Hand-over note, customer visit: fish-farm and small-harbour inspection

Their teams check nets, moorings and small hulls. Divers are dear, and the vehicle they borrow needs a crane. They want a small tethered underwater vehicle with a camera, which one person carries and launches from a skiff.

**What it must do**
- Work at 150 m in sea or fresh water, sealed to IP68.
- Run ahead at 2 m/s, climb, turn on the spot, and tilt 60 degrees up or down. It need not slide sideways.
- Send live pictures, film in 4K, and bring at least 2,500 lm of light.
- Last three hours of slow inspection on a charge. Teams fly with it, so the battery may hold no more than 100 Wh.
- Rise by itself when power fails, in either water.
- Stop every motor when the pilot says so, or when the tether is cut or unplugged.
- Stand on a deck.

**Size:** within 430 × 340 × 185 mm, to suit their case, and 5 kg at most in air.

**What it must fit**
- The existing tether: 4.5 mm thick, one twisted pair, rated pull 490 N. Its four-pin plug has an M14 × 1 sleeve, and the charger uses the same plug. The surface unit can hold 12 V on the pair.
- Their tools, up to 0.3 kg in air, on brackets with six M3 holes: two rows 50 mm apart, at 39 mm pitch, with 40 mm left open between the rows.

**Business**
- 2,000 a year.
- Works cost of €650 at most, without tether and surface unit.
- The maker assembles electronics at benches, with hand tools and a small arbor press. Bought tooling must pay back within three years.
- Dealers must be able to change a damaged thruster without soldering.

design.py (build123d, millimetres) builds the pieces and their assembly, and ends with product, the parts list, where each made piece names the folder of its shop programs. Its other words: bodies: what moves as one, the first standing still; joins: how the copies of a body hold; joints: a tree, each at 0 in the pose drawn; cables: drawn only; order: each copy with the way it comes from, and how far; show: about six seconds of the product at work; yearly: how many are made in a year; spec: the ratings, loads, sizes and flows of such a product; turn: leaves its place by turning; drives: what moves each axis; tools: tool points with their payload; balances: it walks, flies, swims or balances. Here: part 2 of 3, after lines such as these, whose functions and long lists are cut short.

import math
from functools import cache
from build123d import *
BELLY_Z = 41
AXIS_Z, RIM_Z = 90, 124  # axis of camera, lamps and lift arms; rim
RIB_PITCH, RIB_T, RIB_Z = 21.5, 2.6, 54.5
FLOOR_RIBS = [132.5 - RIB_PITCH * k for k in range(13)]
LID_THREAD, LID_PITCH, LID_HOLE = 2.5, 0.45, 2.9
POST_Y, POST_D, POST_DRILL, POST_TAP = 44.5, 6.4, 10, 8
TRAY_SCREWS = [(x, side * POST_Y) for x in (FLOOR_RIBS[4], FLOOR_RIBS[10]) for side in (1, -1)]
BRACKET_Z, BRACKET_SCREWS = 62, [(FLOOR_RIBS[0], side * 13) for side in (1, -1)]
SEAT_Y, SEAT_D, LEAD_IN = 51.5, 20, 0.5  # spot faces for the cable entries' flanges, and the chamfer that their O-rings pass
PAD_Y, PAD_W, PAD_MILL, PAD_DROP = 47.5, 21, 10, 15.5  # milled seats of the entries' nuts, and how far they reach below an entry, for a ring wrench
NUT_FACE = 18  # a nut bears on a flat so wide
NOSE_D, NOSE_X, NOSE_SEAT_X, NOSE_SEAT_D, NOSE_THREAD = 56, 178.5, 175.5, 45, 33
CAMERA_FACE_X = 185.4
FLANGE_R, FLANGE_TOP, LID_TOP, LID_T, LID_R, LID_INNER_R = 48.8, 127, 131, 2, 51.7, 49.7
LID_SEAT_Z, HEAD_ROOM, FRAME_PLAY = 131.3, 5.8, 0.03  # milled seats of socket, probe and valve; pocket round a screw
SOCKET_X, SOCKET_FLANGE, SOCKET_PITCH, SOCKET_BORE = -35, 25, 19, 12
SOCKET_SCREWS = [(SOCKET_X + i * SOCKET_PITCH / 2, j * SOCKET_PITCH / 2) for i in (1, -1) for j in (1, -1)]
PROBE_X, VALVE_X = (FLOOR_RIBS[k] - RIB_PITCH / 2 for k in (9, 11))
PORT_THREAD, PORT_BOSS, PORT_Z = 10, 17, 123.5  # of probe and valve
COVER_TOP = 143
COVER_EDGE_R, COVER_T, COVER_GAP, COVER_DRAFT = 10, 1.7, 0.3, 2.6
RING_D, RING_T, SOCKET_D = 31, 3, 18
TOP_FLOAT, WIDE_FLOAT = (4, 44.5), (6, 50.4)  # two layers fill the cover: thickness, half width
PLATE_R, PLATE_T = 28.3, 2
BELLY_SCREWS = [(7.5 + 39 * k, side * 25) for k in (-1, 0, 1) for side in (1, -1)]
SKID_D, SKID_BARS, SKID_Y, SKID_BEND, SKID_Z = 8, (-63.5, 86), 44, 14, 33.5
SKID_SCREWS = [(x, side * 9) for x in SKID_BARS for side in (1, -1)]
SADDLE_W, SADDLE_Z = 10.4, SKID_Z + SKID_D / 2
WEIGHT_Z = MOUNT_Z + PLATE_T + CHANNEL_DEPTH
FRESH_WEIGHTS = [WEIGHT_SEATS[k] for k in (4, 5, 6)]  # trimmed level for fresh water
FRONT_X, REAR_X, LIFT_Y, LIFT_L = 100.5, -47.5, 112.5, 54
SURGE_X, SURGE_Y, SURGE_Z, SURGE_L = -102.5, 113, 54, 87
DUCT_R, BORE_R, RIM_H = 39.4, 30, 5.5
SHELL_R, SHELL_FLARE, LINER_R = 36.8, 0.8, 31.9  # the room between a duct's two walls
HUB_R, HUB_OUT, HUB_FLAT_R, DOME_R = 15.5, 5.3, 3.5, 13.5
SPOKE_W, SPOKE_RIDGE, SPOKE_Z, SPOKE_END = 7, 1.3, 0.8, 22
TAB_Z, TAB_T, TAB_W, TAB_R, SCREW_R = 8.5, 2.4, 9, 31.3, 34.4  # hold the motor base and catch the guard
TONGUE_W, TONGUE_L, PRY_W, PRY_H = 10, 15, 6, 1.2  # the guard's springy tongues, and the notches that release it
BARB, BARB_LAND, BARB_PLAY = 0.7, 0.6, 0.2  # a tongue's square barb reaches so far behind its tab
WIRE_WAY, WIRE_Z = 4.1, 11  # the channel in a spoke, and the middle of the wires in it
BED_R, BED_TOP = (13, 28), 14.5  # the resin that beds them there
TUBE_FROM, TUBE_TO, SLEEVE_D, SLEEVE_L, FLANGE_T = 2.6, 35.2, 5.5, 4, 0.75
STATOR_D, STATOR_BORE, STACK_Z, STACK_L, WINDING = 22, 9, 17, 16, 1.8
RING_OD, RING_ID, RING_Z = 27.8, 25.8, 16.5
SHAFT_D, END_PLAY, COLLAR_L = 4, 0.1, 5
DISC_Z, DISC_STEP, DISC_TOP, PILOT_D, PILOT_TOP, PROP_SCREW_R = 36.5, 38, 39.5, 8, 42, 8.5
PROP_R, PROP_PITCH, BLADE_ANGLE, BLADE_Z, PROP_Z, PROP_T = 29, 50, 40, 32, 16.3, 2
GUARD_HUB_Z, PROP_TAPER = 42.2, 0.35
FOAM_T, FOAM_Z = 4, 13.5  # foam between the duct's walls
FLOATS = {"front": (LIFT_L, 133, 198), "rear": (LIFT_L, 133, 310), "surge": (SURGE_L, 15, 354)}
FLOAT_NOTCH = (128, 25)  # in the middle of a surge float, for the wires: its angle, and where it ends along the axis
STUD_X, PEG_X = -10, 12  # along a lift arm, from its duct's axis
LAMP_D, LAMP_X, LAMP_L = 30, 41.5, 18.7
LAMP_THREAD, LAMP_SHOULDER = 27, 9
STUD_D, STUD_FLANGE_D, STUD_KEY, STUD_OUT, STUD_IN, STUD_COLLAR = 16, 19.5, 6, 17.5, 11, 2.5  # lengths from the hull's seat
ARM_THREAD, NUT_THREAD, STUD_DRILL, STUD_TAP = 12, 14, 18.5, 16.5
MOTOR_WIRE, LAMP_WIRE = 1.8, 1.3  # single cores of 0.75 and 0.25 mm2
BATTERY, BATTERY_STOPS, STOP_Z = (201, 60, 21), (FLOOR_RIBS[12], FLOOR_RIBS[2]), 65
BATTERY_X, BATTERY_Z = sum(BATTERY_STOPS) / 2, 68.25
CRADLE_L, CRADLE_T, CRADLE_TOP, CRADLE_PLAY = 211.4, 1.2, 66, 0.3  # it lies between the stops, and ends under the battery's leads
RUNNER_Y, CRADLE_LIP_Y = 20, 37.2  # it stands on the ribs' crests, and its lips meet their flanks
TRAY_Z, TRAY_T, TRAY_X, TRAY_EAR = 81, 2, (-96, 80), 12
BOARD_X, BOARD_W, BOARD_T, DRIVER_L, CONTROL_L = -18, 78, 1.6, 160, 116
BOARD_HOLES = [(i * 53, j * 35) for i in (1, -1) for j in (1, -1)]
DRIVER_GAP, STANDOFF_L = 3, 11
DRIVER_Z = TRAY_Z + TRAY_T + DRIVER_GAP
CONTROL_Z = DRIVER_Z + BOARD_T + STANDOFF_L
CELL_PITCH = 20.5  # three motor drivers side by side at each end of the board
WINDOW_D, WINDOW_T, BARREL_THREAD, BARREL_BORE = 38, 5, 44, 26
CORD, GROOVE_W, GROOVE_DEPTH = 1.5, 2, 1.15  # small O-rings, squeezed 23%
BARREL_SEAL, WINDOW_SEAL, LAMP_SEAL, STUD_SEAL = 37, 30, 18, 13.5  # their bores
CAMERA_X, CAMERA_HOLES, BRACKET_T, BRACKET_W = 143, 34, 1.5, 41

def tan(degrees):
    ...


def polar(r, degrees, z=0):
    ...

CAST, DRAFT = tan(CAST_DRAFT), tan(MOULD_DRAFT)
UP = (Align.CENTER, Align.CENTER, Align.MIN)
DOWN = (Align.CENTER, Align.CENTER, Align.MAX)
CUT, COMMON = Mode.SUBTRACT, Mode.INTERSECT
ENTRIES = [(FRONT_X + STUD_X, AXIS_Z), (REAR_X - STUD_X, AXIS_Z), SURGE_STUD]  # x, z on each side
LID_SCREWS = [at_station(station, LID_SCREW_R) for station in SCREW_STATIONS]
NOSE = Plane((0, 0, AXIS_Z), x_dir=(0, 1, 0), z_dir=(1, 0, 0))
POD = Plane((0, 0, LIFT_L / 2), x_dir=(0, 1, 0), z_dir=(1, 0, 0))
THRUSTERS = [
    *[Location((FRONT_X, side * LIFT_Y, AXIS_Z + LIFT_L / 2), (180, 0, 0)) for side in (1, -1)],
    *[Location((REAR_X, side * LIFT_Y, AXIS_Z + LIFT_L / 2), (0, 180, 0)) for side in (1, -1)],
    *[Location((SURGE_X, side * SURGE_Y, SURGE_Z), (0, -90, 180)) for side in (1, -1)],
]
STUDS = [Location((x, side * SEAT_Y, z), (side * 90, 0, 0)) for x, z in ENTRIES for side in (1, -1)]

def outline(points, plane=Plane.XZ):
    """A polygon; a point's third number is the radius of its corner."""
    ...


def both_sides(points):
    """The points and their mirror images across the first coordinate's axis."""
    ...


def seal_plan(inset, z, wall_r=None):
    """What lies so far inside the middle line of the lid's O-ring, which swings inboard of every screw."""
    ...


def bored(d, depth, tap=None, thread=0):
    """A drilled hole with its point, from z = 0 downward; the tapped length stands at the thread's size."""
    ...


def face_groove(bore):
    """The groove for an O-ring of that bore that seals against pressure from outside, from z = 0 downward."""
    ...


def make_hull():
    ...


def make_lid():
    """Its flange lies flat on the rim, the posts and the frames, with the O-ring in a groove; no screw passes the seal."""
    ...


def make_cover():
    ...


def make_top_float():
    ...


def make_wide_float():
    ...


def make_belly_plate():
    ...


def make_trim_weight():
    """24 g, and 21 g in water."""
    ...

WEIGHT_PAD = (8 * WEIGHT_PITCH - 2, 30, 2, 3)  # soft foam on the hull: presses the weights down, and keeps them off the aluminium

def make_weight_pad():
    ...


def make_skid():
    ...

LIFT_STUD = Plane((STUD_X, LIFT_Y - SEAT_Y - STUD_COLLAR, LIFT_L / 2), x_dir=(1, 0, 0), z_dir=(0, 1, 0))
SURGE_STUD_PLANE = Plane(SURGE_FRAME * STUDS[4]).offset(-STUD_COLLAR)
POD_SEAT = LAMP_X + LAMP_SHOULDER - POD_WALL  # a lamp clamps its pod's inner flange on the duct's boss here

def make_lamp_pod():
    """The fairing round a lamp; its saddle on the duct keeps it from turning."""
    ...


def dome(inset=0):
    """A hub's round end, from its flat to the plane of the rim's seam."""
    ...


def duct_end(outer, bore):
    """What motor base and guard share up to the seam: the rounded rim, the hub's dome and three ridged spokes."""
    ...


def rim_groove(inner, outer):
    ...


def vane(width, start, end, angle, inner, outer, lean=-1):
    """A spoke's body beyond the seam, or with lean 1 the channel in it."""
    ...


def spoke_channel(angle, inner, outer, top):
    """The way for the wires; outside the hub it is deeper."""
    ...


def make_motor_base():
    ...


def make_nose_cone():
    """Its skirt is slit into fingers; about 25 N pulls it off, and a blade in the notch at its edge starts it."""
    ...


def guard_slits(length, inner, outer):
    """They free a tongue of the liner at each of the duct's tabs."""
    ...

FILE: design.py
@cache
def guard_blank(length):
    """Rim, spokes, tail cone and the duct's inner wall, built with the rim at z = 0."""
    tip, hub_end = length - RIM_H - 0.1, length - GUARD_HUB_Z
    taper = (tip - RIM_H) * DRAFT
    outer = DUCT_R - (taper if length > LIFT_L else 0)
    depth = min(hub_end - 1, SPOKE_END)
    with BuildPart() as part:
        add(duct_end(outer, BORE_R - taper))
        revolve(rim_groove(LINER_R + taper, outer - 2), mode=CUT)
        # A square barb at the liner's tip locks behind the duct's three tabs: about 45 N pushes it on, and it holds over 300 N.
        catch, neck = length - TAB_Z + BARB_PLAY, TAB_R - 0.05
        revolve(outline([(BORE_R - taper, RIM_H), (LINER_R + taper, RIM_H), (LINER_R + 0.06, catch - TAB_T - 1.4), (neck, catch - TAB_T - 0.4), (neck, catch),
                         (TAB_R + BARB, catch), (TAB_R + BARB - 0.01, catch + BARB_LAND), (TAB_R - 0.2, tip), (BORE_R, tip)]))
        with Locations((0, 0, RIM_H)):
            Cone(HUB_R, HUB_R - (hub_end - RIM_H) * DRAFT, hub_end - RIM_H, align=UP)
        for angle in (0, 120, 240):
            add(vane(SPOKE_W, RIM_H, depth, angle, 12, BORE_R + 0.7))
            with BuildSketch(Plane.XY.rotated((0, 0, angle)).offset(depth)):
                with Locations(((HUB_R + BORE_R) / 2 - 0.3, 0)):
                    RectangleRounded(BORE_R - HUB_R - 1.8, 3.6, 1.2)
            extrude(amount=RIM_H - 0.5 - depth, taper=1, mode=CUT)
            add(vane(SPOKE_W + 0.1, length - SPOKE_END - 0.3, length, angle, BORE_R - 2, LINER_R + 2, lean=1), mode=CUT)  # for the motor base's spokes
        add(dome(2.2), mode=CUT)
        with Locations((0, 0, RIM_H)):
            Cone(HUB_R - 2.2, HUB_R - 2.2 + (hub_end - RIM_H) * DRAFT, hub_end - RIM_H, align=UP, mode=CUT)
    return part.part


def guard(length):
    """To take it out, a blade in the notch at each tongue's tip levers it inward, while another prises at the rim."""
    with BuildPart() as part:
        add(guard_blank(length))
        add(guard_slits(length, BORE_R - 1, LINER_R + 1), mode=CUT)
        for angle in (60, 180, 300):
            add(vane(PRY_W / 2, length - RIM_H - PRY_H, length, angle, BORE_R - 1, LINER_R + 1, lean=1), mode=CUT)
    return part.part


def make_lift_guard():
    return guard(LIFT_L)


def make_surge_guard():
    return guard(SURGE_L)


# Along a blade's chord: share of the angle, tip radius, thickness at the root and at the tip
BLADE = [(-0.5, PROP_R - 2.5, 1.1, 1.0), (-0.375, PROP_R - 0.8, 1.7, 1.1), (-0.25, PROP_R - 0.1, 2.1, 1.2), (-0.125, PROP_R, 2.35, 1.25), (0, PROP_R, 2.4, 1.3)]
BLADE += [(-share, *rest) for share, *rest in reversed(BLADE[:-1])]


def blade_stations():
    """Plane, height, tip radius and thicknesses of each section along the helix."""
    return [(Plane.XZ.rotated((0, 0, share * BLADE_ANGLE)), BLADE_Z + share * BLADE_ANGLE / 360 * PROP_PITCH, *rest) for share, *rest in BLADE]


def below_blade(reach):
    """The sector between a blade's middle surface and the hub's open end."""
    with BuildPart() as sector:
        loft([outline([(HUB_R - 0.7, PROP_Z), (reach, PROP_Z), (reach, z), (HUB_R - 0.7, z)], plane) for plane, z, *_ in blade_stations()])
    return sector.part


def propeller(hand):
    top = DISC_TOP + PROP_T
    with BuildPart() as blade:
        loft([outline([(HUB_R - 0.8, z - root / 2), (r, z - tip / 2), (r, z + tip / 2), (HUB_R - 0.8, z + root / 2)], plane) for plane, z, r, root, tip in blade_stations()])
    with BuildPart() as shadow:  # under a blade the hub's draft runs the other way
        with Locations((0, 0, PROP_Z)):
            Cone(HUB_R + 0.02, HUB_R + 0.02 + PROP_TAPER, top - PROP_Z, align=UP)
        add(below_blade(HUB_R + 2), mode=COMMON)
    with BuildPart() as prop:
        revolve(outline([(0, PROP_Z), (HUB_R, PROP_Z), (HUB_R - PROP_TAPER, top, 1), (0, top)]))
        with PolarLocations(0, 3):
            add(shadow.part)
            add(blade.part)
        inner = RING_OD / 2 + 0.1
        revolve(outline([(0, PROP_Z), (inner + PROP_TAPER, PROP_Z), (inner, DISC_TOP), (0, DISC_TOP)]), mode=CUT)
        Hole(PILOT_D / 2 + 0.08)
        with PolarLocations(PROP_SCREW_R, 2):
            Hole(1.2)
        with PolarLocations(PROP_SCREW_R, 2, start_angle=90):
            Hole(2)  # cooling water leaves the motor here
        if hand < 0:
            mirror(about=Plane.XZ, mode=Mode.REPLACE)
    return prop.part


def make_right_propeller():
    return propeller(1)


def make_left_propeller():
    return propeller(-1)


def float_r(length):
    return LINER_R + (length - 2 * RIM_H) * DRAFT + 0.03


def duct_float(kind):
    """Bonded round a guard's liner, so that it comes out with it and frees the motor's screws."""
    length, _, wrap = FLOATS[kind]
    inner = float_r(length)
    with BuildPart() as foam:
        for angle, end, mode in [(wrap, length - RIM_H, Mode.ADD), *([(*FLOAT_NOTCH, CUT)] if kind == "surge" else [])]:
            section = [(inner, FOAM_Z), (inner + FOAM_T, FOAM_Z), (inner + FOAM_T, end), (inner, end)]
            revolve(outline(section, Plane.XZ.rotated((0, 0, -angle / 2))), revolution_arc=angle, mode=mode)
    return foam.part


def make_front_float():
    return duct_float("front")


def make_rear_float():
    return duct_float("rear")


def make_surge_float():
    return duct_float("surge")


TAIL_FLOAT_D, TAIL_FLOAT_T = 26.5, 12  # three fill a surge guard's tail cone


def make_tail_float():
    with BuildPart() as foam:
        Cylinder(TAIL_FLOAT_D / 2, TAIL_FLOAT_T, align=UP)
    return foam.part


# ================================================================ motor
def turned(profile):
    """A round piece from its half section: radius, z."""
    with BuildPart() as part:
        revolve(outline(profile))
    return part.part


def make_stator():
    """Nine wound teeth, dipped in epoxy."""
    with BuildPart() as stator:
        with BuildSketch(Plane.XY.offset(STACK_Z)):
            Circle(STATOR_D / 2)
            Circle(STATOR_D / 2 - 0.9, mode=CUT)
            with PolarLocations(STATOR_D / 2, 9, start_angle=20):
                Rectangle(3, 1.4, mode=CUT)
            with PolarLocations(8, 9):
                Rectangle(4.8, 2)
            Circle(6.2)
            Circle(STATOR_BORE / 2, mode=CUT)
        extrude(amount=STACK_L)
        for tooth in range(9):
            for r, width in ((6.3, 4.1), (9.6, 6.2)):
                with BuildSketch(Plane.YZ.rotated((0, 0, 40 * tooth)).offset(r)):
                    with Locations((0, STACK_Z + STACK_L / 2)):
                        RectangleRounded(width, STACK_L + 2 * WINDING, 1.7)
            loft()
    return stator.part


def make_magnet_ring():
    """A plated iron ring with twelve magnets."""
    with BuildPart() as ring:
        add(turned([(RING_ID / 2, RING_Z), (RING_OD / 2, RING_Z), (RING_OD / 2, DISC_STEP), (RING_ID / 2, DISC_STEP)]))
        for k in range(12):
            section = [(STATOR_D / 2 + 0.35, STACK_Z), (RING_ID / 2, STACK_Z), (RING_ID / 2, STACK_Z + STACK_L), (STATOR_D / 2 + 0.35, STACK_Z + STACK_L)]
            revolve(outline(section, Plane.XZ.rotated((0, 0, 30 * k + 3))), revolution_arc=24)
    return ring.part


THRUST_Z = TUBE_TO + FLANGE_T + END_PLAY  # the rotor's face that bears on a sleeve's flange
COLLAR_Z = TUBE_FROM - FLANGE_T - END_PLAY - COLLAR_L
DISC = [(THRUST_Z, PILOT_D), (DISC_Z, RING_ID - 0.05), (DISC_STEP, RING_OD), (DISC_TOP, PILOT_D)]  # each step's start and diameter
SHAFT_RUN, SHAFT_PRESS, SHAFT_FLAT = SHAFT_D - 0.04, SHAFT_D + 0.02, 0.4
HEAD_D, HEAD_TOP = 4.6, PILOT_TOP + 1  # the shaft's head takes the thrust, so the press fit only centres


def make_rotor_disc():
    with BuildPart() as disc:
        for (start, d), (end, _) in zip(DISC, [*DISC[1:], (PILOT_TOP, 0)]):
            with Locations((0, 0, start)):
                Cylinder(d / 2, end - start, align=UP)
        chamfer(disc.edges().group_by(Axis.Z)[-1], 0.3)
        chamfer(disc.edges().filter_by(GeomType.CIRCLE).filter_by_position(Axis.Z, DISC_Z, DISC_Z).sort_by(SortBy.RADIUS)[-1], 0.3)
        with Locations((0, 0, PILOT_TOP)):
            Hole(SHAFT_D / 2)
            with PolarLocations(PROP_SCREW_R, 2):
                Hole(1)  # M2
            with PolarLocations(PROP_SCREW_R, 2, start_angle=90):
                Hole(2)
    return disc.part


SHAFT = [(SHAFT_RUN / 2 - 0.3, COLLAR_Z), (SHAFT_RUN / 2, COLLAR_Z + 0.3), (SHAFT_RUN / 2, THRUST_Z - 0.3), (SHAFT_PRESS / 2, THRUST_Z),
         (SHAFT_PRESS / 2, PILOT_TOP), (HEAD_D / 2, PILOT_TOP), (HEAD_D / 2, HEAD_TOP - 0.2), (HEAD_D / 2 - 0.2, HEAD_TOP)]


def make_shaft():
    with BuildPart() as shaft:
        revolve(outline([(0, COLLAR_Z), *SHAFT, (0, HEAD_TOP)]))
        with Locations((SHAFT_D - SHAFT_FLAT, 0, COLLAR_Z)):
            Box(SHAFT_D, SHAFT_D, COLLAR_L - 0.5, align=UP, mode=CUT)  # for the collar's set screw
    return shaft.part


def make_sleeve():
    """igus H370FM-0405-04; z = 0 is the face under its flange."""
    bore, seat = SHAFT_D / 2 + 0.01, SLEEVE_D / 2 + 0.02
    return turned([(bore, -FLANGE_T), (4.75, -FLANGE_T), (4.75, 0), (seat, 0), (seat, SLEEVE_L - 0.3), (seat - 0.2, SLEEVE_L), (bore, SLEEVE_L)])


def make_collar():
    """DIN 705 A4."""
    with BuildPart() as collar:
        Cylinder(4, COLLAR_L, align=UP)
        Hole(SHAFT_D / 2)
        with Locations(Plane.YZ * Pos(0, COLLAR_L / 2, 0)):
            Cylinder(1.25, 5, align=UP, mode=CUT)
    return collar.part


# ================================================================ cable entries, lamps, camera port
STUD_GROOVE, RELIEF, LAND_R, KEY_PLAY = 1, 1.6, STUD_D / 2 - 0.03, 0.06
NUT_FLATS, NUT_T, LAND_END = 19, 6, SEAT_Y - PAD_Y - 0.3  # the seal's land stops short of the nut
STUD = [(ARM_THREAD / 2 - 0.6, -STUD_OUT), (ARM_THREAD / 2, -STUD_OUT + 0.6), (ARM_THREAD / 2, -STUD_COLLAR - RELIEF), (ARM_THREAD / 2 - 0.7, -STUD_COLLAR - RELIEF), (ARM_THREAD / 2 - 0.7, -STUD_COLLAR),
        (STUD_FLANGE_D / 2, -STUD_COLLAR), (STUD_FLANGE_D / 2, 0),
        (LAND_R, 0), (LAND_R, STUD_GROOVE), (STUD_D / 2 - GROOVE_DEPTH, STUD_GROOVE), (STUD_D / 2 - GROOVE_DEPTH, STUD_GROOVE + GROOVE_W), (LAND_R, STUD_GROOVE + GROOVE_W),
        (LAND_R, LAND_END - 0.3), (LAND_R - 0.3, LAND_END), (NUT_THREAD / 2 - 0.7, LAND_END), (NUT_THREAD / 2 - 0.7, LAND_END + RELIEF),
        (NUT_THREAD / 2, LAND_END + RELIEF), (NUT_THREAD / 2, STUD_IN - 0.6), (NUT_THREAD / 2 - 0.6, STUD_IN)]
CUP_D, CUP_Z = 9, -0.5  # the resin's cup at the dry end, and its floor
MOUTH_D = 8  # countersunk, so that the water presses the resin onto a seat
CORE_R, CORE_SPREAD = 1.05, 1.2  # a motor's three wires lie on this radius, and so much wider in the entry
# The middle of a motor's wires and of a lamp's in an entry, along its x
MOTOR_CORE, LAMP_CORE = {"single": 0, "double": -0.8}, 1.85


def trefoil(spread=1):
    return [polar(CORE_R * spread, angle)[:2] for angle in (180, 60, -60)]


def twin(spread=1):
    return [(0, side * spread * (LAMP_WIRE + 0.15) / 2) for side in (1, -1)]


def entry_bore():
    """A countersunk mouth, the hexagon for the key, and the cup."""
    with BuildPart() as bore:
        revolve(outline([(0, -STUD_OUT), (MOUTH_D / 2, -STUD_OUT), (0, MOUTH_D / 2 - STUD_OUT)]))
        with BuildSketch():
            RegularPolygon((STUD_KEY + KEY_PLAY) / 2, 6, major_radius=False)
        extrude(amount=-STUD_OUT)
        with Locations((0, 0, CUP_Z)):
            Cylinder(CUP_D / 2, STUD_IN - CUP_Z, align=UP)
    return bore.part


def make_cable_entry():
    """Screwed and bonded into the arm with a hexagon key. A nut inside draws its flange onto the hull, with an O-ring in the wall.

    It bears 14 kN, which is 2.7 kN on a duct's rim.
    """
    with BuildPart() as entry:
        revolve(outline([(0, -STUD_OUT), *STUD, (0, STUD_IN)]))
        add(entry_bore(), mode=CUT)
    return entry.part


def holed(d, length, holes):
    """A plug of resin round wires: x, y and diameter of each."""
    with BuildPart() as part:
        Cylinder(d / 2, length, align=UP)
        for x, y, wire in holes:
            with Locations((x, y, 0)):
                Hole(wire / 2)
    return part.part


def entry_potting(kind):
    """Fills the entry. In the cup each wire is stripped for 4 mm and filled with solder, so that no water passes along its strands."""
    motor = [(x + MOTOR_CORE[kind], y, MOTOR_WIRE) for x, y in trefoil(CORE_SPREAD)]
    lamp = [(LAMP_CORE, y, LAMP_WIRE) for _, y in twin(CORE_SPREAD)] if kind == "double" else []
    with BuildPart() as resin:
        add(entry_bore())
        for x, y, wire in motor + lamp:
            with Locations((x, y, 0)):
                Hole(wire / 2)
    return resin.part


def make_spoke_potting():
    """Beds a motor's wires in their spoke, 3 mm from the rotor."""
    inner, outer = BED_R
    with BuildPart() as resin:
        add(spoke_channel(0, inner, outer, BED_TOP))
        with BuildSketch(Plane.YZ.offset(inner)):
            with Locations((0, WIRE_Z)):
                Circle(CORE_R)
                with PolarLocations(CORE_R, 3, start_angle=90):
                    Circle(MOTOR_WIRE / 2)
        extrude(amount=outer - inner, mode=CUT)
    return resin.part


LAMP_FLOOR, LED_T, LENS_Z, LENS_D, LENS_T, LAMP_RING_THREAD, LAMP_HOLE = 4.5, 1.6, 11.5, 24, 3, 26, (5.8, 3.6)
LAMP_BORE, LED_D, LED_CHIP, LED_CHIP_T = 16.3, 16, 7, 0.8
LAMP_RING_L, LAMP_RING_BORE = 4, 19
PIN_HOLE_R, PIN_HOLE = 11, (1.2, 1.8)  # for a pin spanner
KEY_SLOT_W, KEY_SLOT_DEPTH = 3, 1.5  # across the rims of lamp cup and camera barrel, for a face key
LAMP_OUTSIDE = [(LAMP_THREAD / 2 - 0.6, 0), (LAMP_THREAD / 2, 0.6), (LAMP_THREAD / 2, LAMP_SHOULDER - RELIEF), (LAMP_THREAD / 2 - 0.7, LAMP_SHOULDER - RELIEF), (LAMP_THREAD / 2 - 0.7, LAMP_SHOULDER),
                (LAMP_D / 2, LAMP_SHOULDER), (LAMP_D / 2, LAMP_L - 0.4), (LAMP_D / 2 - 0.4, LAMP_L)]
LAMP_INSIDE = [(LAMP_RING_THREAD / 2, LAMP_L), (LAMP_RING_THREAD / 2, LENS_Z + LENS_T), (LAMP_RING_THREAD / 2 + 0.1, LENS_Z + LENS_T), (LAMP_RING_THREAD / 2 + 0.1, LENS_Z + LENS_T - RELIEF),
               (LENS_D / 2 + 0.1, LENS_Z + LENS_T - RELIEF), (LENS_D / 2 + 0.1, LENS_Z), (LAMP_BORE / 2, LENS_Z), (LAMP_BORE / 2, LAMP_FLOOR)]


def make_lamp_cup():
    with BuildPart() as cup:
        revolve(outline([(0, 0), *LAMP_OUTSIDE, *LAMP_INSIDE, (0, LAMP_FLOOR)]))
        with Locations((LAMP_HOLE[0], 0, 0)):
            Hole(LAMP_HOLE[1] / 2)
        with Locations((0, 0, LENS_Z)):
            add(face_groove(LAMP_SEAL), mode=CUT)
        with Locations((0, 0, LAMP_L)):
            Box(KEY_SLOT_W, 2 * LAMP_D, KEY_SLOT_DEPTH, align=DOWN, mode=CUT)
    return cup.part


LAMP_RING = [(LAMP_RING_THREAD / 2 - 0.5, 0), (LAMP_RING_THREAD / 2, 0.5), (LAMP_RING_THREAD / 2, LAMP_RING_L - 0.5), (LAMP_RING_THREAD / 2 - 0.5, LAMP_RING_L)]


def make_lamp_ring():
    with BuildPart() as ring:
        revolve(outline([(LAMP_RING_BORE / 2, 0), *LAMP_RING, (LAMP_RING_BORE / 2, LAMP_RING_L)]))
        with Locations((0, 0, LAMP_RING_L)):
            with PolarLocations(PIN_HOLE_R, 2):
                add(bored(*PIN_HOLE), mode=CUT)
    return ring.part


def make_led():
    """On its round board, which has a hole for the wires."""
    with BuildPart() as led:
        Cylinder(LED_D / 2, LED_T, align=UP)
        Box(LED_CHIP, LED_CHIP, LED_T + LED_CHIP_T, align=UP)
        revolve(outline([(0, LED_T), (3.2, LED_T), (3.2, LED_T + 3.9, 3), (0, LED_T + 3.9)]))
        with Locations((LAMP_HOLE[0], 0, 0)):
            Hole(LAMP_WIRE + 0.2)
    return led.part


def make_reflector():
    """Stops short of the lens, so that the water's pressure never reaches the LED."""
    high, rim = LENS_Z - LAMP_FLOOR - LED_T - LED_CHIP_T - 0.3, LAMP_BORE / 2 - 0.05
    return turned([(3.5, 0), (4.3, 0), (rim, high - 1.2), (rim, high), (rim - 0.5, high)])


def disc(d, thick, edge=0.25):
    with BuildPart() as part:
        Cylinder(d / 2, thick, align=UP)
        chamfer(part.edges().filter_by(GeomType.CIRCLE), edge)
    return part.part


WINDOW_Z, BARREL_L, BARREL_SPIGOT = 3.5, 7.9, 8  # from the hull's seat
BEZEL_GAP = 0.6  # to the hull, and as much to the barrel's end, so that the glass is the bezel's only stop
BEZEL_Z, BEZEL_TOP, APERTURE = NOSE_X - NOSE_SEAT_X + BEZEL_GAP, CAMERA_FACE_X - NOSE_SEAT_X, 30
BARREL = [(NOSE_THREAD / 2 - 0.6, -BARREL_SPIGOT), (NOSE_THREAD / 2, -BARREL_SPIGOT + 0.6), (NOSE_THREAD / 2, -RELIEF), (NOSE_THREAD / 2 - 0.7, -RELIEF), (NOSE_THREAD / 2 - 0.7, 0),
          (BARREL_THREAD / 2 - 0.3, 0), (BARREL_THREAD / 2, 0.3), (BARREL_THREAD / 2, BARREL_L - 0.6), (BARREL_THREAD / 2 - 0.6, BARREL_L)]
BARREL_INSIDE = [(WINDOW_D / 2 + 0.4, BARREL_L), (WINDOW_D / 2 + 0.1, BARREL_L - 0.3), (WINDOW_D / 2 + 0.1, WINDOW_Z), (BARREL_BORE / 2, WINDOW_Z), (BARREL_BORE / 2, -BARREL_SPIGOT)]
BEZEL = [(NOSE_D / 2 - 0.3, BEZEL_Z), (NOSE_D / 2, BEZEL_Z + 0.3), (NOSE_D / 2, BEZEL_TOP - 1), (NOSE_D / 2 - 1, BEZEL_TOP)]
BEZEL_INSIDE = [(APERTURE / 2 + 1.1, BEZEL_TOP), (APERTURE / 2, WINDOW_Z + WINDOW_T + 0.3), (APERTURE / 2, WINDOW_Z + WINDOW_T), (BARREL_THREAD / 2 + 0.1, WINDOW_Z + WINDOW_T),
                (BARREL_THREAD / 2 + 0.1, WINDOW_Z + WINDOW_T - RELIEF), (BARREL_THREAD / 2, WINDOW_Z + WINDOW_T - RELIEF), (BARREL_THREAD / 2, BEZEL_Z)]
BEZEL_PINS, RING_PINS = (24.8, 2.5, 2.5), (12, 1.5, 1.8)  # two holes for a pin spanner: radius, diameter, depth
COVER_RING = [(RING_D / 2, 0), (RING_D / 2, RING_T - 0.8), (RING_D / 2 - 0.8, RING_T)]


def make_camera_barrel():
    with BuildPart() as barrel:
        revolve(outline(BARREL + BARREL_INSIDE))
        with Locations((0, 0, WINDOW_Z)):
            add(face_groove(WINDOW_SEAL), mode=CUT)
        with Locations((0, 0, BARREL_L)):
            Box(KEY_SLOT_W, 2 * BARREL_THREAD, KEY_SLOT_DEPTH, align=DOWN, mode=CUT)
    return barrel.part


def with_pin_holes(profile, top, r, d, depth):
    with BuildPart() as part:
        revolve(outline(profile))
        with Locations((0, 0, top)):
            with PolarLocations(r, 2):
                add(bored(d, depth), mode=CUT)
    return part.part


def make_bezel():
    return with_pin_holes(BEZEL + BEZEL_INSIDE, BEZEL_TOP, *BEZEL_PINS)


def make_cover_ring():
    """Screws onto the tether socket, M18 x 1, and holds the cover down."""
    return with_pin_holes([(SOCKET_D / 2, 0), *COVER_RING, (SOCKET_D / 2, RING_T)], RING_T, *RING_PINS)


# ================================================================ tray, bracket, boards
BRACKET_TOE, BRACKET_TOP, BRACKET_WINDOW = BRACKET_SCREWS[0][0] - 6.5, AXIS_Z + BRACKET_W / 2, 22
CAMERA_SCREWS = [(i * CAMERA_HOLES / 2, AXIS_Z + j * CAMERA_HOLES / 2) for i in (1, -1) for j in (1, -1)]
TRAY_HOLE, CAMERA_HOLE, WINDOW_CORNER, EAR_Y = 4, 2.4, 4, POST_Y + 4
NOTCH_X, NOTCH_W, NOTCH_Y = ENTRIES[1][0], 15, 26  # tray and driver board pass the rear entries and their wires here


def jog(x, width, y, corner):
    """An ear or a notch in the tray's side."""
    return [(x - width / 2, BOARD_W / 2, 1.5), (x - width / 2, y, corner), (x + width / 2, y, corner), (x + width / 2, BOARD_W / 2, 1.5)]


TRAY_SIDE = [(TRAY_X[0], BOARD_W / 2, 4), *jog(FLOOR_RIBS[10], TRAY_EAR, EAR_Y, 3), *jog(NOTCH_X, NOTCH_W, NOTCH_Y, 3), *jog(FLOOR_RIBS[4], TRAY_EAR, EAR_Y, 3), (TRAY_X[1], BOARD_W / 2, 4)]
BOARD_POSTS = [(BOARD_X + x, y) for x, y in BOARD_HOLES]
TRAY_WINDOWS = [(-40, 48, 38), (10, 40, 60), (63, 20, 60)]  # x, length, width
HEAT_X, HEAT_PAD = 58, (16, 60, 4)  # gap pads under the motors' transistors, squeezed by a quarter
PAD, BUFFER = (180, 60, 3, 3), (17, 50, 5, 2)  # soft foam above the battery, where it may swell, and at its ends
CLINCH_HOLE = 4.2  # drilled, since a laser can't hold it


def tray_blank():
    with BuildPart() as tray:
        extrude(outline(both_sides(TRAY_SIDE), Plane.XY), TRAY_T)
        with Locations(*TRAY_SCREWS):
            Hole(TRAY_HOLE / 2)
        with BuildSketch():
            for x, length, width in TRAY_WINDOWS:
                with Locations((x, 0)):
                    RectangleRounded(length, width, WINDOW_CORNER)
        extrude(amount=TRAY_T, mode=CUT)
    return tray.part


def make_tray():
    """Holds the battery down, carries the boards and leads the drivers' heat into the hull."""
    with BuildPart() as tray:
        add(tray_blank())
        with Locations(*BOARD_POSTS):
            Hole(CLINCH_HOLE / 2)
    return tray.part


def make_camera_bracket():
    t, back = BRACKET_T, CAMERA_X - BRACKET_T
    with BuildPart() as bracket:
        section = [(BRACKET_TOE, BRACKET_Z), (CAMERA_X, BRACKET_Z, 2 * t), (CAMERA_X, BRACKET_TOP), (back, BRACKET_TOP), (back, BRACKET_Z + t, t), (BRACKET_TOE, BRACKET_Z + t)]
        extrude(outline(section), BRACKET_W / 2, both=True)
        with Locations(*[(x, y, BRACKET_Z) for x, y in BRACKET_SCREWS]):
            Cylinder(TRAY_HOLE / 2, 4 * t, mode=CUT)
        with BuildSketch(Plane.YZ.offset(back)):
            with Locations(*CAMERA_SCREWS):
                Circle(CAMERA_HOLE / 2)
            with Locations((0, AXIS_Z)):
                RectangleRounded(BRACKET_WINDOW, BRACKET_WINDOW, WINDOW_CORNER)
        extrude(amount=t, mode=CUT)
    return bracket.part


def slab(length, width, thick, corner=0):
    with BuildPart() as part:
        Box(length, width, thick, align=UP)
        if corner:
            fillet(part.edges().filter_by(Axis.Z), corner)
    return part.part


def make_battery_pad():
    return slab(*PAD)


def make_battery_buffer():
    return slab(*BUFFER)


def cradle_body(wall):
    """The battery's room in its cradle; with a wall, the cradle's outside."""
    length, width, floor = CRADLE_L - 2 * (CRADLE_T - wall), BATTERY[1] + 2 * (CRADLE_PLAY + wall), BATTERY_Z - BATTERY[2] / 2 - wall
    with BuildPart() as body:
        with BuildSketch(Plane.XY.offset(floor)):
            Rectangle(length, width)
        extrude(amount=CRADLE_TOP - floor, taper=-1)
        fillet(body.edges().group_by(Axis.Z)[0].filter_by(Axis.X), 3 + CRADLE_PLAY + wall)
    return body.part

def make_battery_cradle():
    """A smooth tub that the battery is taped into, so that its pouch meets no metal."""
    with BuildPart() as cradle:
        add(cradle_body(CRADLE_T))
        with BuildSketch(Plane.XY.offset(CRADLE_TOP)):
            RectangleRounded(CRADLE_L - 2 * CRADLE_T, 2 * CRADLE_LIP_Y, 3)
        extrude(amount=-CRADLE_T)
        with BuildSketch(Plane.XY.offset(RIB_Z)):
            with GridLocations(0, 2 * RUNNER_Y, 1, 2):
                Rectangle(CRADLE_L - 2 * CRADLE_T, CRADLE_T)
        extrude(amount=CRADLE_TOP - RIB_Z - 5, taper=-1)
        add(cradle_body(0), mode=CUT)
    return cradle.part


def circuit_board(length):
    with BuildPart() as board:
        add(slab(length, BOARD_W, BOARD_T, 3))
        with Locations(*BOARD_HOLES):
            Hole(1.6)
    return board.part


def make_driver_board():
    with BuildPart() as board:
        add(circuit_board(DRIVER_L))
        with BuildSketch():
            with Locations(*[(NOTCH_X - BOARD_X, side * BOARD_W / 2) for side in (1, -1)]):
                RectangleRounded(NOTCH_W, BOARD_W - 2 * NOTCH_Y, 3)
        extrude(amount=BOARD_T, mode=CUT)
        with Locations(*[place[:2] for place in MOTOR_PLUGS]):
            with GridLocations(0, 3.5, 1, 3):  # Amass MR30PW
                Hole(0.95)
        with Locations(BATTERY_PLUG[:2]):
            with GridLocations(7.2, 0, 2, 1):  # Amass XT60PW
                Hole(1.35)
    return board.part


def make_control_board():
    return circuit_board(CONTROL_L)


# Plugs and modules on the boards, in a board's coordinates: x, y and the way that the lead leaves
MOTOR_PLUGS = [(end * (DRIVER_L / 2 - 13.2), k * CELL_PITCH, 90 - end * 90) for end in (1, -1) for k in (1, -1, 0)]
BATTERY_PLUG, STACKER, MODEM = (12, -20, 90), (-20, 0, 90), (24, 0, 0)
MODEM_ROW, MODEM_PINS, PIN_PITCH = 12.7, (5, 6), 2.54  # the supply's row has one pin more, so the modem goes in one way only
MODEM_PIN_X = -2 * PIN_PITCH  # pin 1 of both rows
LAMP_PLUGS = [(CONTROL_L / 2 - 6.5, side * 22, 0) for side in (1, -1)]
SIGNAL_PLUGS = {"Camera": (CONTROL_L / 2 - 6.5, 0, 0), "Compass": (CONTROL_L / 2 - 5.5, -12.7, 0),
                "Tether": (9.5 - CONTROL_L / 2, 20, 180), "Probe": (5.5 - CONTROL_L / 2, 0, 180), "Pack": (6.5 - CONTROL_L / 2, -20, 180)}
# Socket's length, plug's length, width, height. No plug fits another's socket, but for probe and compass, which share one bus and may change places
MOTOR_PLUG, POWER_PLUG, LAMP_PLUG = (13, 12, 11.5, 5.3), (16.4, 9, 15.6, 8.3), (6.3, 3, 5.9, 4.8)
SIGNAL_PLUG, SENSOR_PLUG, TETHER_PLUG, PACK_PLUG = (6.3, 3, 13.9, 4.8), (4.3, 1.5, 8.3, 4.3), (9.2, 2, 12.4, 6.1), (6.3, 3, 9.9, 4.8)
COMPASS, COMPASS_X = (12, 14, 3), 133  # on the camera bracket's foot, far from the battery's current


def plug(socket, grip, width, high):
    """A right-angle socket with its keyed plug; its pins stand at the origin and the lead leaves along x."""
    with BuildPart() as pair:
        with BuildSketch(Plane.YZ.offset(-1.4)):
            with Locations((0, high / 2)):
                Rectangle(width, high)
        extrude(amount=socket + 1.4)
        keyed = [(-width / 2 + 0.4, 0.4), (width / 2 - 0.4, 0.4), (width / 2 - 0.4, high - 1.6), (width / 2 - 1.6, high - 0.4), (-width / 2 + 0.4, high - 0.4)]
        extrude(outline(keyed, Plane.YZ.offset(socket)), grip)
    return pair.part


def make_battery():
    with BuildPart() as pack:
        Box(*BATTERY, align=UP)
        fillet(pack.edges().filter_by(Axis.X), 3)
    return pack.part


def make_modem():
    """The module on its two pin rows."""
    with BuildPart() as modem:
        with Locations((0, 0, 2.5)):
            Box(40, 30, 1.2, align=UP)
        for side, pins in zip((1, -1), MODEM_PINS):
            with Locations((MODEM_PIN_X + (pins - 1) * PIN_PITCH / 2, side * MODEM_ROW, 0)):
                Box(pins * PIN_PITCH, 2.5, 2.5, align=UP)
        with Locations((-6, 0, 3.7)):
            Box(16, 16, 1.4, align=UP)
        with Locations((13, 0, 3.7)):
            Box(8, 12, 2.6, align=UP)
    return modem.part


# ================================================================ bought units and standard parts
def make_camera():
    """Sensor board and encoder board on four tapped spacers, with the lens; z runs along the optical axis."""
    front = NOSE_SEAT_X + WINDOW_Z - 0.6 - CAMERA_X
    with BuildPart() as camera:
        with Locations((0, 0, 4), (0, 0, 11)):
            Box(38, 38, 1.2, align=UP)
        with GridLocations(CAMERA_HOLES, CAMERA_HOLES, 2, 2):
            Cylinder(1.9, 11, align=UP)
            Cylinder(1, 6, align=UP, mode=CUT)
        Box(5, 12, 4, align=UP)
        with Locations((0, 0, 12.2)):
            Box(17, 17, 7, align=UP)
        revolve(outline([(0, 19), (7, 19), (7, front - 6), (8.5, front - 5), (8.5, front - 0.8), (6.5, front - 0.8), (3, front), (0, front)]))
    return camera.part


SOCKET_SEAL, PROBE_SEAL, SOCKET_FLANGE_T, SOCKET_TAIL = 16, 11, 2.5, 7
SOCKET_SHOULDER = COVER_TOP - COVER_T - LID_SEAT_Z
SLEEVE_THREAD, SLEEVE_FROM, SOCKET_TOP = 14, SOCKET_SHOULDER + COVER_T + RING_T + 0.5, 22.5  # the plug's sleeve has a thread of its own, above the ring's


def make_tether_socket():
    """Four pins; a square flange for four M3, M18 x 1 for the cover's ring, and seven turns of M14 x 1 for the plug's sleeve."""
    floor = SOCKET_TOP - 6
    with BuildPart() as socket:
        revolve(outline([(0, -SOCKET_TAIL), (SOCKET_BORE / 2 - 0.6, -SOCKET_TAIL), (SOCKET_BORE / 2 - 0.05, 0.6 - SOCKET_TAIL), (SOCKET_BORE / 2 - 0.05, 0), (10.4, 0), (10.4, SOCKET_SHOULDER),
                         (SOCKET_D / 2, SOCKET_SHOULDER), (SOCKET_D / 2, SLEEVE_FROM - 0.4), (SOCKET_D / 2 - 0.4, SLEEVE_FROM), (SLEEVE_THREAD / 2, SLEEVE_FROM),
                         (SLEEVE_THREAD / 2, SOCKET_TOP - 0.5), (SLEEVE_THREAD / 2 - 0.5, SOCKET_TOP), (4, SOCKET_TOP), (4, floor), (0, floor)]))
        with BuildSketch():
            RectangleRounded(SOCKET_FLANGE, SOCKET_FLANGE, 3)
            with GridLocations(SOCKET_PITCH, SOCKET_PITCH, 2, 2):
                Circle(1.6, mode=CUT)
        extrude(amount=SOCKET_FLANGE_T)
        add(face_groove(SOCKET_SEAL), rotation=(180, 0, 0), mode=CUT)
        with Locations((0, 0, floor)):
            with PolarLocations(2.2, 4):
                Cylinder(0.5, 4, align=UP)
    return socket.part


def make_relief_valve():
    """Lets gas out of the hull; with its core unscrewed it is the port for the leak test."""
    with BuildPart() as valve:
        Cylinder(PORT_THREAD / 2, 8, align=DOWN)
        with BuildSketch():
            RegularPolygon(8.3, 6, major_radius=False)
        extrude(amount=3.5)
        Cylinder(5.5, 5.3, align=UP)
        add(face_groove(PROBE_SEAL), rotation=(180, 0, 0), mode=CUT)
        with Locations((0, 0, -3)):
            Cylinder(2, 5, align=DOWN, mode=CUT)
    return valve.part


def make_depth_probe():
    with BuildPart() as probe:
        Cylinder(PORT_THREAD / 2, 9, align=DOWN)
        with BuildSketch():
            RegularPolygon(8.3, 6, major_radius=False)
        extrude(amount=4)
        add(face_groove(PROBE_SEAL), rotation=(180, 0, 0), mode=CUT)
        with Locations((0, 0, 4)):
            Cylinder(1.6, 1.5, align=DOWN, mode=CUT)
    return probe.part


def screw(d, length, head, high, drive="hex", point=0.12):
    """A socket cap screw, or with drive "cross" a pan head; a long point cuts its own thread."""
    crown = [(head / 2, 0.9 * high), (0.45 * head, high)] if drive == "hex" else [(head / 2, 0.45 * high), (0.42 * head, 0.8 * high), (0.29 * head, high)]
    with BuildPart() as part:
        revolve(outline([(0, -length), (d / 2 - min(point, 0.4) * d, -length), (d / 2, point * d - length), (d / 2, 0), (head / 2, 0), *crown, (0, high)]))
        with BuildSketch(Plane.XY.offset(high)):
            if drive == "hex":
                RegularPolygon(min(0.42 * d, 2.5), 6, major_radius=False)
            else:
                Rectangle(0.52 * head, 0.12 * head)
                Rectangle(0.12 * head, 0.52 * head)
        extrude(amount=-0.55 * high, mode=CUT)
    return part.part


def set_screw(d, length, tip, key):
    """With a 90 degree point, cut off at that diameter."""
    with BuildPart() as part:
        revolve(outline([(0, -length), (tip / 2, -length), (d / 2, (d - tip) / 2 - length), (d / 2, 0), (0, 0)]))
        with BuildSketch():
            RegularPolygon(key / 2, 6, major_radius=False)
        extrude(amount=-0.4 * length, mode=CUT)
    return part.part


def hexagon(flats, high, bore, depth, stud=0):
    """A nut, or with a stud a standoff."""
    with BuildPart() as part:
        with BuildSketch():
            RegularPolygon(flats / 2, 6, major_radius=False)
        extrude(amount=high)
        with Locations((0, 0, high)):
            Cylinder(bore / 2, depth, align=DOWN, mode=CUT)
        if stud:
            Cylinder(bore / 2, stud, align=DOWN)
    return part.part


def make_entry_nut():
    r, corner = NUT_FACE / 2, NUT_FLATS * 0.6
    lift = (corner - r) * tan(30)
    with BuildPart() as nut:
        add(hexagon(NUT_FLATS, NUT_T, NUT_THREAD, NUT_T))
        revolve(outline([(0, 0), (r, 0), (corner, lift), (corner, NUT_T - lift), (r, NUT_T), (0, NUT_T)]), mode=COMMON)
    return nut.part


def washer(bore, outer, thick):
    return turned([(bore / 2, 0), (outer / 2, 0), (outer / 2, thick), (bore / 2, thick)])


def o_ring(bore):
    with BuildPart() as ring:
        Torus((bore + CORD) / 2, CORD / 2)
    return ring.part


def make_lid_seal():
    path = seal_plan(0, 0).outer_wire()
    with BuildPart() as seal:
        with BuildSketch(Plane(path.position_at(0), z_dir=path.tangent_at(0))):
            Circle(CORD / 2)
        sweep(path=path)
    return seal.part


# ================================================================ places
LENGTHS = [LIFT_L] * 4 + [SURGE_L] * 2
ARM_SIDES = [1, -1, -1, 1, 1, -1]  # where a duct's arm lies along its own y
HANDS = [1, -1, -1, 1, 1, -1]  # diagonal lift propellers are alike, the surge pair opposite
KINDS = ["front", "front", "rear", "rear", "surge", "surge"]
NAMES = [f"{kind} {side}" for kind in ("front", "rear", "surge") for side in ("port", "starboard")]
LAMPS = [frame * POD.offset(LAMP_X).location * Rot(0, 0, 90 + side * 90) for frame, side in zip(THRUSTERS[:2], ARM_SIDES)]
PORT = NOSE.offset(NOSE_SEAT_X).location
DRIVER_TOP, CONTROL_TOP = Pos(BOARD_X, 0, DRIVER_Z + BOARD_T), Pos(BOARD_X, 0, CONTROL_Z + BOARD_T)
KEY_ANGLE = 60  # the collar's set screw lies between two spokes
POTTINGS = ["double"] * 2 + ["single"] * 4
WIRE_SPOKES = [120] * 4 + [240] * 2  # the spoke that takes a motor's wires, with the arm toward +y


def on_board(top, place):
    return top * Pos(*place[:2], 0) * Rot(0, 0, place[2])


def point(frame, *xyz):
    return [round(v, 2) for v in (frame * Pos(*xyz)).position]


def way(frame, *xyz):
    return [round(v, 4) for v in (frame * Pos(*xyz)).position - frame.position]


def copies(name, count, first=1):
    return [f"{name}-{k}" for k in range(first, first + count)]


def put(names, direction, travel):
    return {"put": [names] if isinstance(names, str) else names, "from": list(direction), "travel": travel}


def poured(name):
    return {"put": [name], "in_place": "poured"}


def thread(male, d, pitch, start, end):
    """A thread along z, or between two points."""
    start, end = ([0, 0, v] if isinstance(v, (int, float)) else list(v) for v in (start, end))
    return {"male": male, "d": d, "pitch": pitch, "from": start, "to": end}


def thruster_copies(k):
    """The names of one thruster's copies."""
    n, name = k + 1, NAMES[k]
    single = {key: f"{key}-{n}" for key in ("Motor base", "Nose cone", "Stator", "Magnet ring", "Rotor disc", "Shaft", "Collar", "Set screw", "Cable entry", "Entry seal", "Entry nut", "Spoke potting")}
    return {**single, "Duct": f"{name.capitalize()} duct-1", "Float": f"{KINDS[k].capitalize()} float-{k % 2 + 1}",
            "Guard": f"Lift guard-{n}" if k < 4 else f"Surge guard-{n - 4}",
            "Propeller": f"{'Right' if HANDS[k] > 0 else 'Left'} propeller-{HANDS[:n].count(HANDS[k])}",
            "Potting": f"Double potting-{n}" if k < 2 else f"Single potting-{n - 2}",
            "Tail floats": [] if k < 4 else copies("Tail float", 3, 3 * (k - 4) + 1),
            "Sleeves": copies("Sleeve bearing", 2, 2 * k + 1), "Propeller screws": copies("Propeller screw", 2, 2 * k + 1), "Base screws": copies("Base screw", 3, 3 * k + 1)}


UNITS = [thruster_copies(k) for k in range(6)]


def thruster_steps(k):
    c, name, frame = UNITS[k], NAMES[k], THRUSTERS[k]
    aft, fore, inward = way(frame, 0, 0, 1), way(frame, 0, 0, -1), way(STUDS[k], 0, 0, 1)
    ahead, n = (1, 0, 0), k + 1
    lamp = [{"group": f"{name} lamp", "steps": [
        {"put": [f"Lamp cup-{n}"]}, put(f"LED-{n}", ahead, 20), poured(f"Lamp potting-{n}"), put(f"Reflector-{n}", ahead, 20),
        put(f"Lamp seal-{n}", ahead, 15), put(f"Lamp lens-{n}", ahead, 15), put(f"Lamp ring-{n}", ahead, 10)]}] if k < 2 else []
    return [
        {"group": f"{name} rotor", "steps": [{"put": [c["Rotor disc"]]}, put(c["Shaft"], aft, 50), put(c["Magnet ring"], fore, 45)]},
        {"group": f"{name} motor", "steps": [
            {"put": [c["Motor base"]]}, put(c["Stator"], aft, 25), poured(c["Spoke potting"]), put(c["Sleeves"][0], fore, 10), put(c["Sleeves"][1], aft, 10), put(f"@{name} rotor", aft, 45),
            put(c["Collar"], fore, 10), put(c["Set screw"], way(frame, *polar(1, KEY_ANGLE)), 6), put(c["Propeller"], aft, 30), put(c["Propeller screws"], aft, 10), put(c["Nose cone"], fore, 12)]},
        *lamp,
        {"group": f"{name} guard", "steps": [{"put": [c["Guard"]]}, put(c["Float"], fore, LENGTHS[k]), *[put(each, fore, 45) for each in c["Tail floats"]]]},
        {"group": f"{name} thruster", "steps": [
            {"put": [c["Duct"]]}, *[put(part, ahead, 25) for _ in lamp for part in (f"Lamp pod-{n}", f"@{name} lamp")], *[put(each, inward, 25) for each in (c["Cable entry"], c["Entry seal"])],
            put(f"@{name} motor", fore, 45), put(c["Base screws"], aft, LENGTHS[k]), poured(c["Potting"]), put(f"@{name} guard", aft, LENGTHS[k])]},
        put(f"@{name} thruster", way(STUDS[k], 0, 0, -1), 45),
        {"put": [c["Entry nut"]], "path": [way(STUDS[k], 0, 0, 16), [0, 0, 55]]},
    ]


# ================================================================ leads
BEND = 3  # diameters: no wire bends tighter


def laid(corners, radius, across):
    """Straight runs joined by arcs: places, headings, and a direction across the run that does not twist."""
    spots, across = [Vector(*p) for p in corners], Vector(*across)
    runs = [(b - a).normalized() for a, b in zip(spots, spots[1:])]
    stations = [(spots[0], runs[0], across)]
    for corner, a, b in zip(spots[1:], runs, runs[1:]):
        turn, axis = a.get_angle(b), Axis((0, 0, 0), a.cross(b))
        arm = (a * a.dot(b) - b).normalized() * radius
        centre = corner - a * radius * tan(turn / 2) - arm
        stations += [(centre + arm.rotate(axis, part), a.rotate(axis, part), across.rotate(axis, part)) for part in (0, turn / 2, turn)]
        across = stations[-1][2]
    stations.append((spots[-1], runs[-1], across))
    return [station for before, station in zip([None, *stations], stations) if not before or (station[0] - before[0]).length > 0.5]


def cable(d, colour, stations):
    return {"d": d, "finish": f"{colour} rubber", "through": [["hull", [round(v, 2) for v in place], [round(v, 3) for v in heading]] for place, heading, *_ in stations]}


def lead(d, colour, corners):
    return cable(d, colour, laid(corners, BEND * d, UPWARD))


def twisted(stations, mouth, across):
    """Three wires twist evenly up to that place, where they lie with that direction across them."""
    last = min(range(len(stations)), key=lambda n: (stations[n][0] - Vector(*mouth)).length)
    _, heading, own = stations[last]
    turn = (math.degrees(math.atan2(own.cross(Vector(*across)).dot(heading), own.dot(Vector(*across)))) + 60) % 120 - 60
    return [(place, heading, own.rotate(Axis((0, 0, 0), heading), turn * min(n / last, 1))) for n, (place, heading, own) in enumerate(stations)]


def wires(k, d, cores, middle, outside, inside, bed=None):
    """Single wires side by side, from the resin in an entry out to the load and in to the plug."""
    radius = BEND * d + math.hypot(*cores()[0])
    ends = [point(STUDS[k], middle, 0, z) for z in (-STUD_OUT, STUD_IN)]
    out = laid([ends[0], *outside], radius, AHEAD)
    out = [(place, -heading, across) for place, heading, across in reversed(twisted(out, *bed) if bed else out)]
    stations = out + laid([ends[1], *inside], radius, AHEAD)
    spreads = [CORE_SPREAD if n in (len(out) - 1, len(out)) else 1 for n in range(len(stations))]
    return [cable(d, "black", [(place + (across * x + heading.cross(across) * y) * spread, heading) for (place, heading, across), spread in zip(stations, spreads)]) for x, y in cores()]


def into(top, place, size, straight, across=0):
    """The last corner and the end of a lead that runs straight into a plug."""
    return [point(on_board(top, place), size[0] + size[1] + out, across, size[3] / 2) for out in (straight, 0)]


# The corners of a motor's wires outside the hull, in its thruster's frame
SPOKE_WAY = [(35.2, WIRE_Z), (9, WIRE_Z), (6.9, 14.6)]  # radius, z: along the spoke, and up to the stator
SURGE_WAY = [(-28.6, 19.5, 20), polar(35.1, 172, 22), polar(34.8, 194, 22.5), polar(34.8, 216, 22.8), polar(35.2, 237, 23)]  # laid round the duct once the base's screws are in


def motor_wires(k):
    """Each ends in a loop, long enough to pull the plug."""
    side, port, middle, spoke = ARM_SIDES[k], 1 - 2 * (k % 2), MOTOR_CORE[POTTINGS[k]], WIRE_SPOKES[k]
    (x, z), plug_at = ENTRIES[k // 2], MOTOR_PLUGS[(0, 1, 2, 5, 3, 4)[k]]
    corners = [*(SURGE_WAY if k > 3 else []), *[polar(r, spoke, z) for r, z in SPOKE_WAY]]
    outside = [point(STUDS[k], middle, 0, -(27.5 if k < 4 else 35)), *[point(THRUSTERS[k], x, side * y, z) for x, y, z in corners]]
    bed = point(THRUSTERS[k], *polar(BED_R[1], side * spoke, WIRE_Z)), way(THRUSTERS[k], 0, 0, -1)
    if KINDS[k] == "rear":
        run = [(-22, 25, 96), (42, 25, 96), (62, 7, 102.5), (97, 7, 102.5)] if port > 0 else [(-53, 25, 96), (-80, 25, 96), (-98, 14, 96), (-135, 14, 96)]
        inside = [(x, port * 24, z), *[(x, port * y, z) for x, y, z in run], *into(DRIVER_TOP, plug_at, MOTOR_PLUG, 24)]
    else:
        out = math.copysign(1, x)
        inside = [*[(x + middle + out * along, port * y, z) for along, y in ((0, 24), (21, 24), (21, 10), (4, 10))], *into(DRIVER_TOP, plug_at, MOTOR_PLUG, 6)]
    return wires(k, MOTOR_WIRE, trefoil, middle, outside, inside, bed)


def lamp_wires(k):
    """From the LED round the duct, between its walls, into the same arm."""
    side, z, r = ARM_SIDES[k], LIFT_L / 2, (LINER_R + SHELL_R) / 2 + 0.6
    around = [(STUD_X + LAMP_CORE, 34, z), *[polar(r, angle, z) for angle in (78, 56, 34, 12)], (r - 0.6, -LAMP_HOLE[0], z)]
    x = ENTRIES[0][0] + LAMP_CORE
    inside = [(x, side * 30.5, AXIS_Z), (x, side * 30.5, 102.5), *into(CONTROL_TOP, LAMP_PLUGS[k], LAMP_PLUG, 20)]
    return wires(k, LAMP_WIRE, twin, LAMP_CORE, [*[point(THRUSTERS[k], x, side * y, z) for x, y, z in around], point(LAMPS[k], LAMP_HOLE[0], 0, LAMP_FLOOR + LED_T)], inside)


def battery_lead(across, colour):
    x, y = BOARD_X + BATTERY_PLUG[0] - across, 45.5
    end = into(DRIVER_TOP, BATTERY_PLUG, POWER_PLUG, 0, across)[1]
    return lead(3.4, colour, [(x, BATTERY[1] / 2, BATTERY_Z), (x, y, BATTERY_Z), (x, y, end[2]), end])


def bought(name, material, finish, grams=None, **more):
    return {"bought": name, "material": material, "finish": finish, **({"grams": grams} if grams else {}), **more}


def made(name, material, finish, **more):
    return {name: {"folder": name.lower().replace(" ", "_"), "material": material, "finish": finish, **more}}


def rubber(name):
    return bought(name, "rubber NBR", "black rubber")


def resin(where):
    return bought(f"epoxy potting resin, {where}", "epoxy", "black plastic")


def stainless(name, finish="stainless steel"):
    return {"bought": name, "material": "stainless steel 316", "finish": finish}


def duct_threads(k):
    plane, side = LIFT_STUD if k < 4 else SURGE_STUD_PLANE, ARM_SIDES[k]
    ends = [point(plane.location, 0, 0, z) for z in (0, -STUD_TAP)]
    lamp = [thread(False, LAMP_THREAD, 1, *[point(POD.location, 0, 0, x) for x in (POD_SEAT, SHELL_R)])] if k < 2 else []
    return [thread(False, ARM_THREAD, 1, *[(x, side * y, z) for x, y, z in ends]), *lamp]


UPWARD, DOWNWARD, AHEAD, ASTERN = (0, 0, 1), (0, 0, -1), (1, 0, 0), (-1, 0, 0)
MOTOR = "frameless brushless motor 2216, 650 Kv, 11.1 V 150 W in water, sealed in epoxy"
CONTROL_PARTS = [*copies("Lamp plug", 2), "Signal plug-1", *copies("Sensor plug", 2), "Tether plug-1", "Pack plug-1", "Modem-1"]
BLACK, POWDERED, ANODISED, ALUMINIUM = "#1a1a1a plastic", "#1a1a1a paint", "black anodised", "aluminium 6061-T6"

if __name__ == "__main__":
    base, cone, stator, magnets, rotor_disc, shaft = make_motor_base(), make_nose_cone(), make_stator(), make_magnet_ring(), make_rotor_disc(), make_shaft()
    sleeve, collar, collar_screw, right, left = make_sleeve(), make_collar(), set_screw(2.5, 3, 1.9, 1.3), make_right_propeller(), make_left_propeller()
    lift_guard, surge_guard, entry, pod, cup, lamp_ring = make_lift_guard(), make_surge_guard(), make_cable_entry(), make_lamp_pod(), make_lamp_cup(), make_lamp_ring()
    propeller_screw, base_screw, camera_screw = screw(2, 5, 4, 1.6, "cross"), screw(2.2, 8, 4.2, 1.83, "cross", 0.8), screw(2, 6, 3.8, 2)
    lid_screw, entry_nut, spoke_potting = screw(LID_THREAD, 10, 4.5, 2.5), make_entry_nut(), make_spoke_potting()
    short_screw, long_screw, skid_screw = (screw(3, length, 5.6, 2.4, "cross") for length in (6, 8, 10))
    turns = [Rot(0, 0, ARM_SIDES[k] * (FLOATS[KINDS[k]][1] + FLOATS[KINDS[k]][2] / 2)) for k in range(6)]
    flip = Rot(180, 0, 0)
    assembly = Compound(children=[
        Location() * make_hull(),  # Hull-1
        Location() * make_lid(),  # Lid-1
        Pos(0, 0, RIM_Z + GROOVE_DEPTH / 2) * make_lid_seal(),  # Lid seal-1
        *[Pos(x, y, FLANGE_TOP) * lid_screw for x, y in LID_SCREWS],  # Lid screw
        Pos(SOCKET_X, 0, LID_SEAT_Z) * make_tether_socket(),  # Tether socket-1
        Pos(SOCKET_X, 0, LID_SEAT_Z + GROOVE_DEPTH / 2) * o_ring(SOCKET_SEAL),  # Socket seal-1
        *[Pos(x, y, LID_SEAT_Z + SOCKET_FLANGE_T) * long_screw for x, y in SOCKET_SCREWS],  # Socket screw
        Pos(PROBE_X, 0, LID_SEAT_Z) * make_depth_probe(),  # Depth probe-1
        Pos(VALVE_X, 0, LID_SEAT_Z) * make_relief_valve(),  # Relief valve-1
        *[Pos(x, 0, LID_SEAT_Z + GROOVE_DEPTH / 2) * o_ring(PROBE_SEAL) for x in (PROBE_X, VALVE_X)],  # Probe seal
        Pos(0, 0, COVER_TOP - COVER_T - TOP_FLOAT[0]) * make_top_float(),  # Top float-1
        Pos(0, 0, COVER_TOP - COVER_T - TOP_FLOAT[0] - WIDE_FLOAT[0]) * make_wide_float(),  # Wide float-1
        Location() * make_cover(),  # Cover-1
        Pos(SOCKET_X, 0, COVER_TOP) * make_cover_ring(),  # Cover ring-1
        Location() * make_belly_plate(),  # Belly plate-1
        *[Pos(x, y, BELLY_Z) * flip * long_screw for x, y in BELLY_SCREWS],  # Belly screw
        *[Pos(x, 0, WEIGHT_Z) * make_trim_weight() for x in FRESH_WEIGHTS],  # Trim weight
        Pos(sum(SKID_BARS) / 2, 0, BELLY_Z + PLATE_T - WEIGHT_PAD[2]) * make_weight_pad(),  # Weight pad-1
        Location() * make_skid(),  # Skid-1
        *[Pos(x, y, SADDLE_Z + PLATE_T) * skid_screw for x, y in SKID_SCREWS],  # Skid screw
        PORT * make_camera_barrel(),  # Camera barrel-1
        PORT * Pos(0, 0, -GROOVE_DEPTH / 2) * o_ring(BARREL_SEAL),  # Barrel seal-1
        PORT * Pos(0, 0, WINDOW_Z - GROOVE_DEPTH / 2) * o_ring(WINDOW_SEAL),  # Window seal-1
        PORT * Pos(0, 0, WINDOW_Z) * disc(WINDOW_D, WINDOW_T),  # Window-1
        PORT * make_bezel(),  # Bezel-1
        NOSE.offset(CAMERA_X).location * make_camera(),  # Camera-1
        Location() * make_camera_bracket(),  # Camera bracket-1
        *[Location((CAMERA_X - BRACKET_T, y, z), (0, -90, 0)) * camera_screw for y, z in CAMERA_SCREWS],  # Camera screw
        Pos(COMPASS_X, 0, BRACKET_Z + BRACKET_T) * slab(*COMPASS),  # Compass-1
        Pos(BATTERY_X, 0, BATTERY_Z - BATTERY[2] / 2) * make_battery(),  # Battery-1
        Pos(BATTERY_X, 0, 0) * make_battery_cradle(),  # Battery cradle-1
        Pos(sum(TRAY_X) / 2, 0, TRAY_Z - PAD[2]) * make_battery_pad(),  # Battery pad-1
        *[Location((BATTERY_X + end * BATTERY[0] / 2, 0, BATTERY_Z), (0, end * 90, 0)) * make_battery_buffer() for end in (1, -1)],  # Battery buffer
        Pos(0, 0, TRAY_Z) * make_tray(),  # Tray-1
        *[Pos(x, y, TRAY_Z + TRAY_T) * long_screw for x, y in TRAY_SCREWS],  # Tray screw
        *[Pos(x, y, BRACKET_Z + BRACKET_T) * long_screw for x, y in BRACKET_SCREWS],  # Tray screw
        *[Pos(x, y, TRAY_Z) * washer(3, CLINCH_HOLE, TRAY_T + DRIVER_GAP) for x, y in BOARD_POSTS],  # Clinch standoff
        *[Pos(BOARD_X + end * HEAT_X, 0, TRAY_Z + TRAY_T) * slab(*HEAT_PAD) for end in (1, -1)],  # Thermal pad
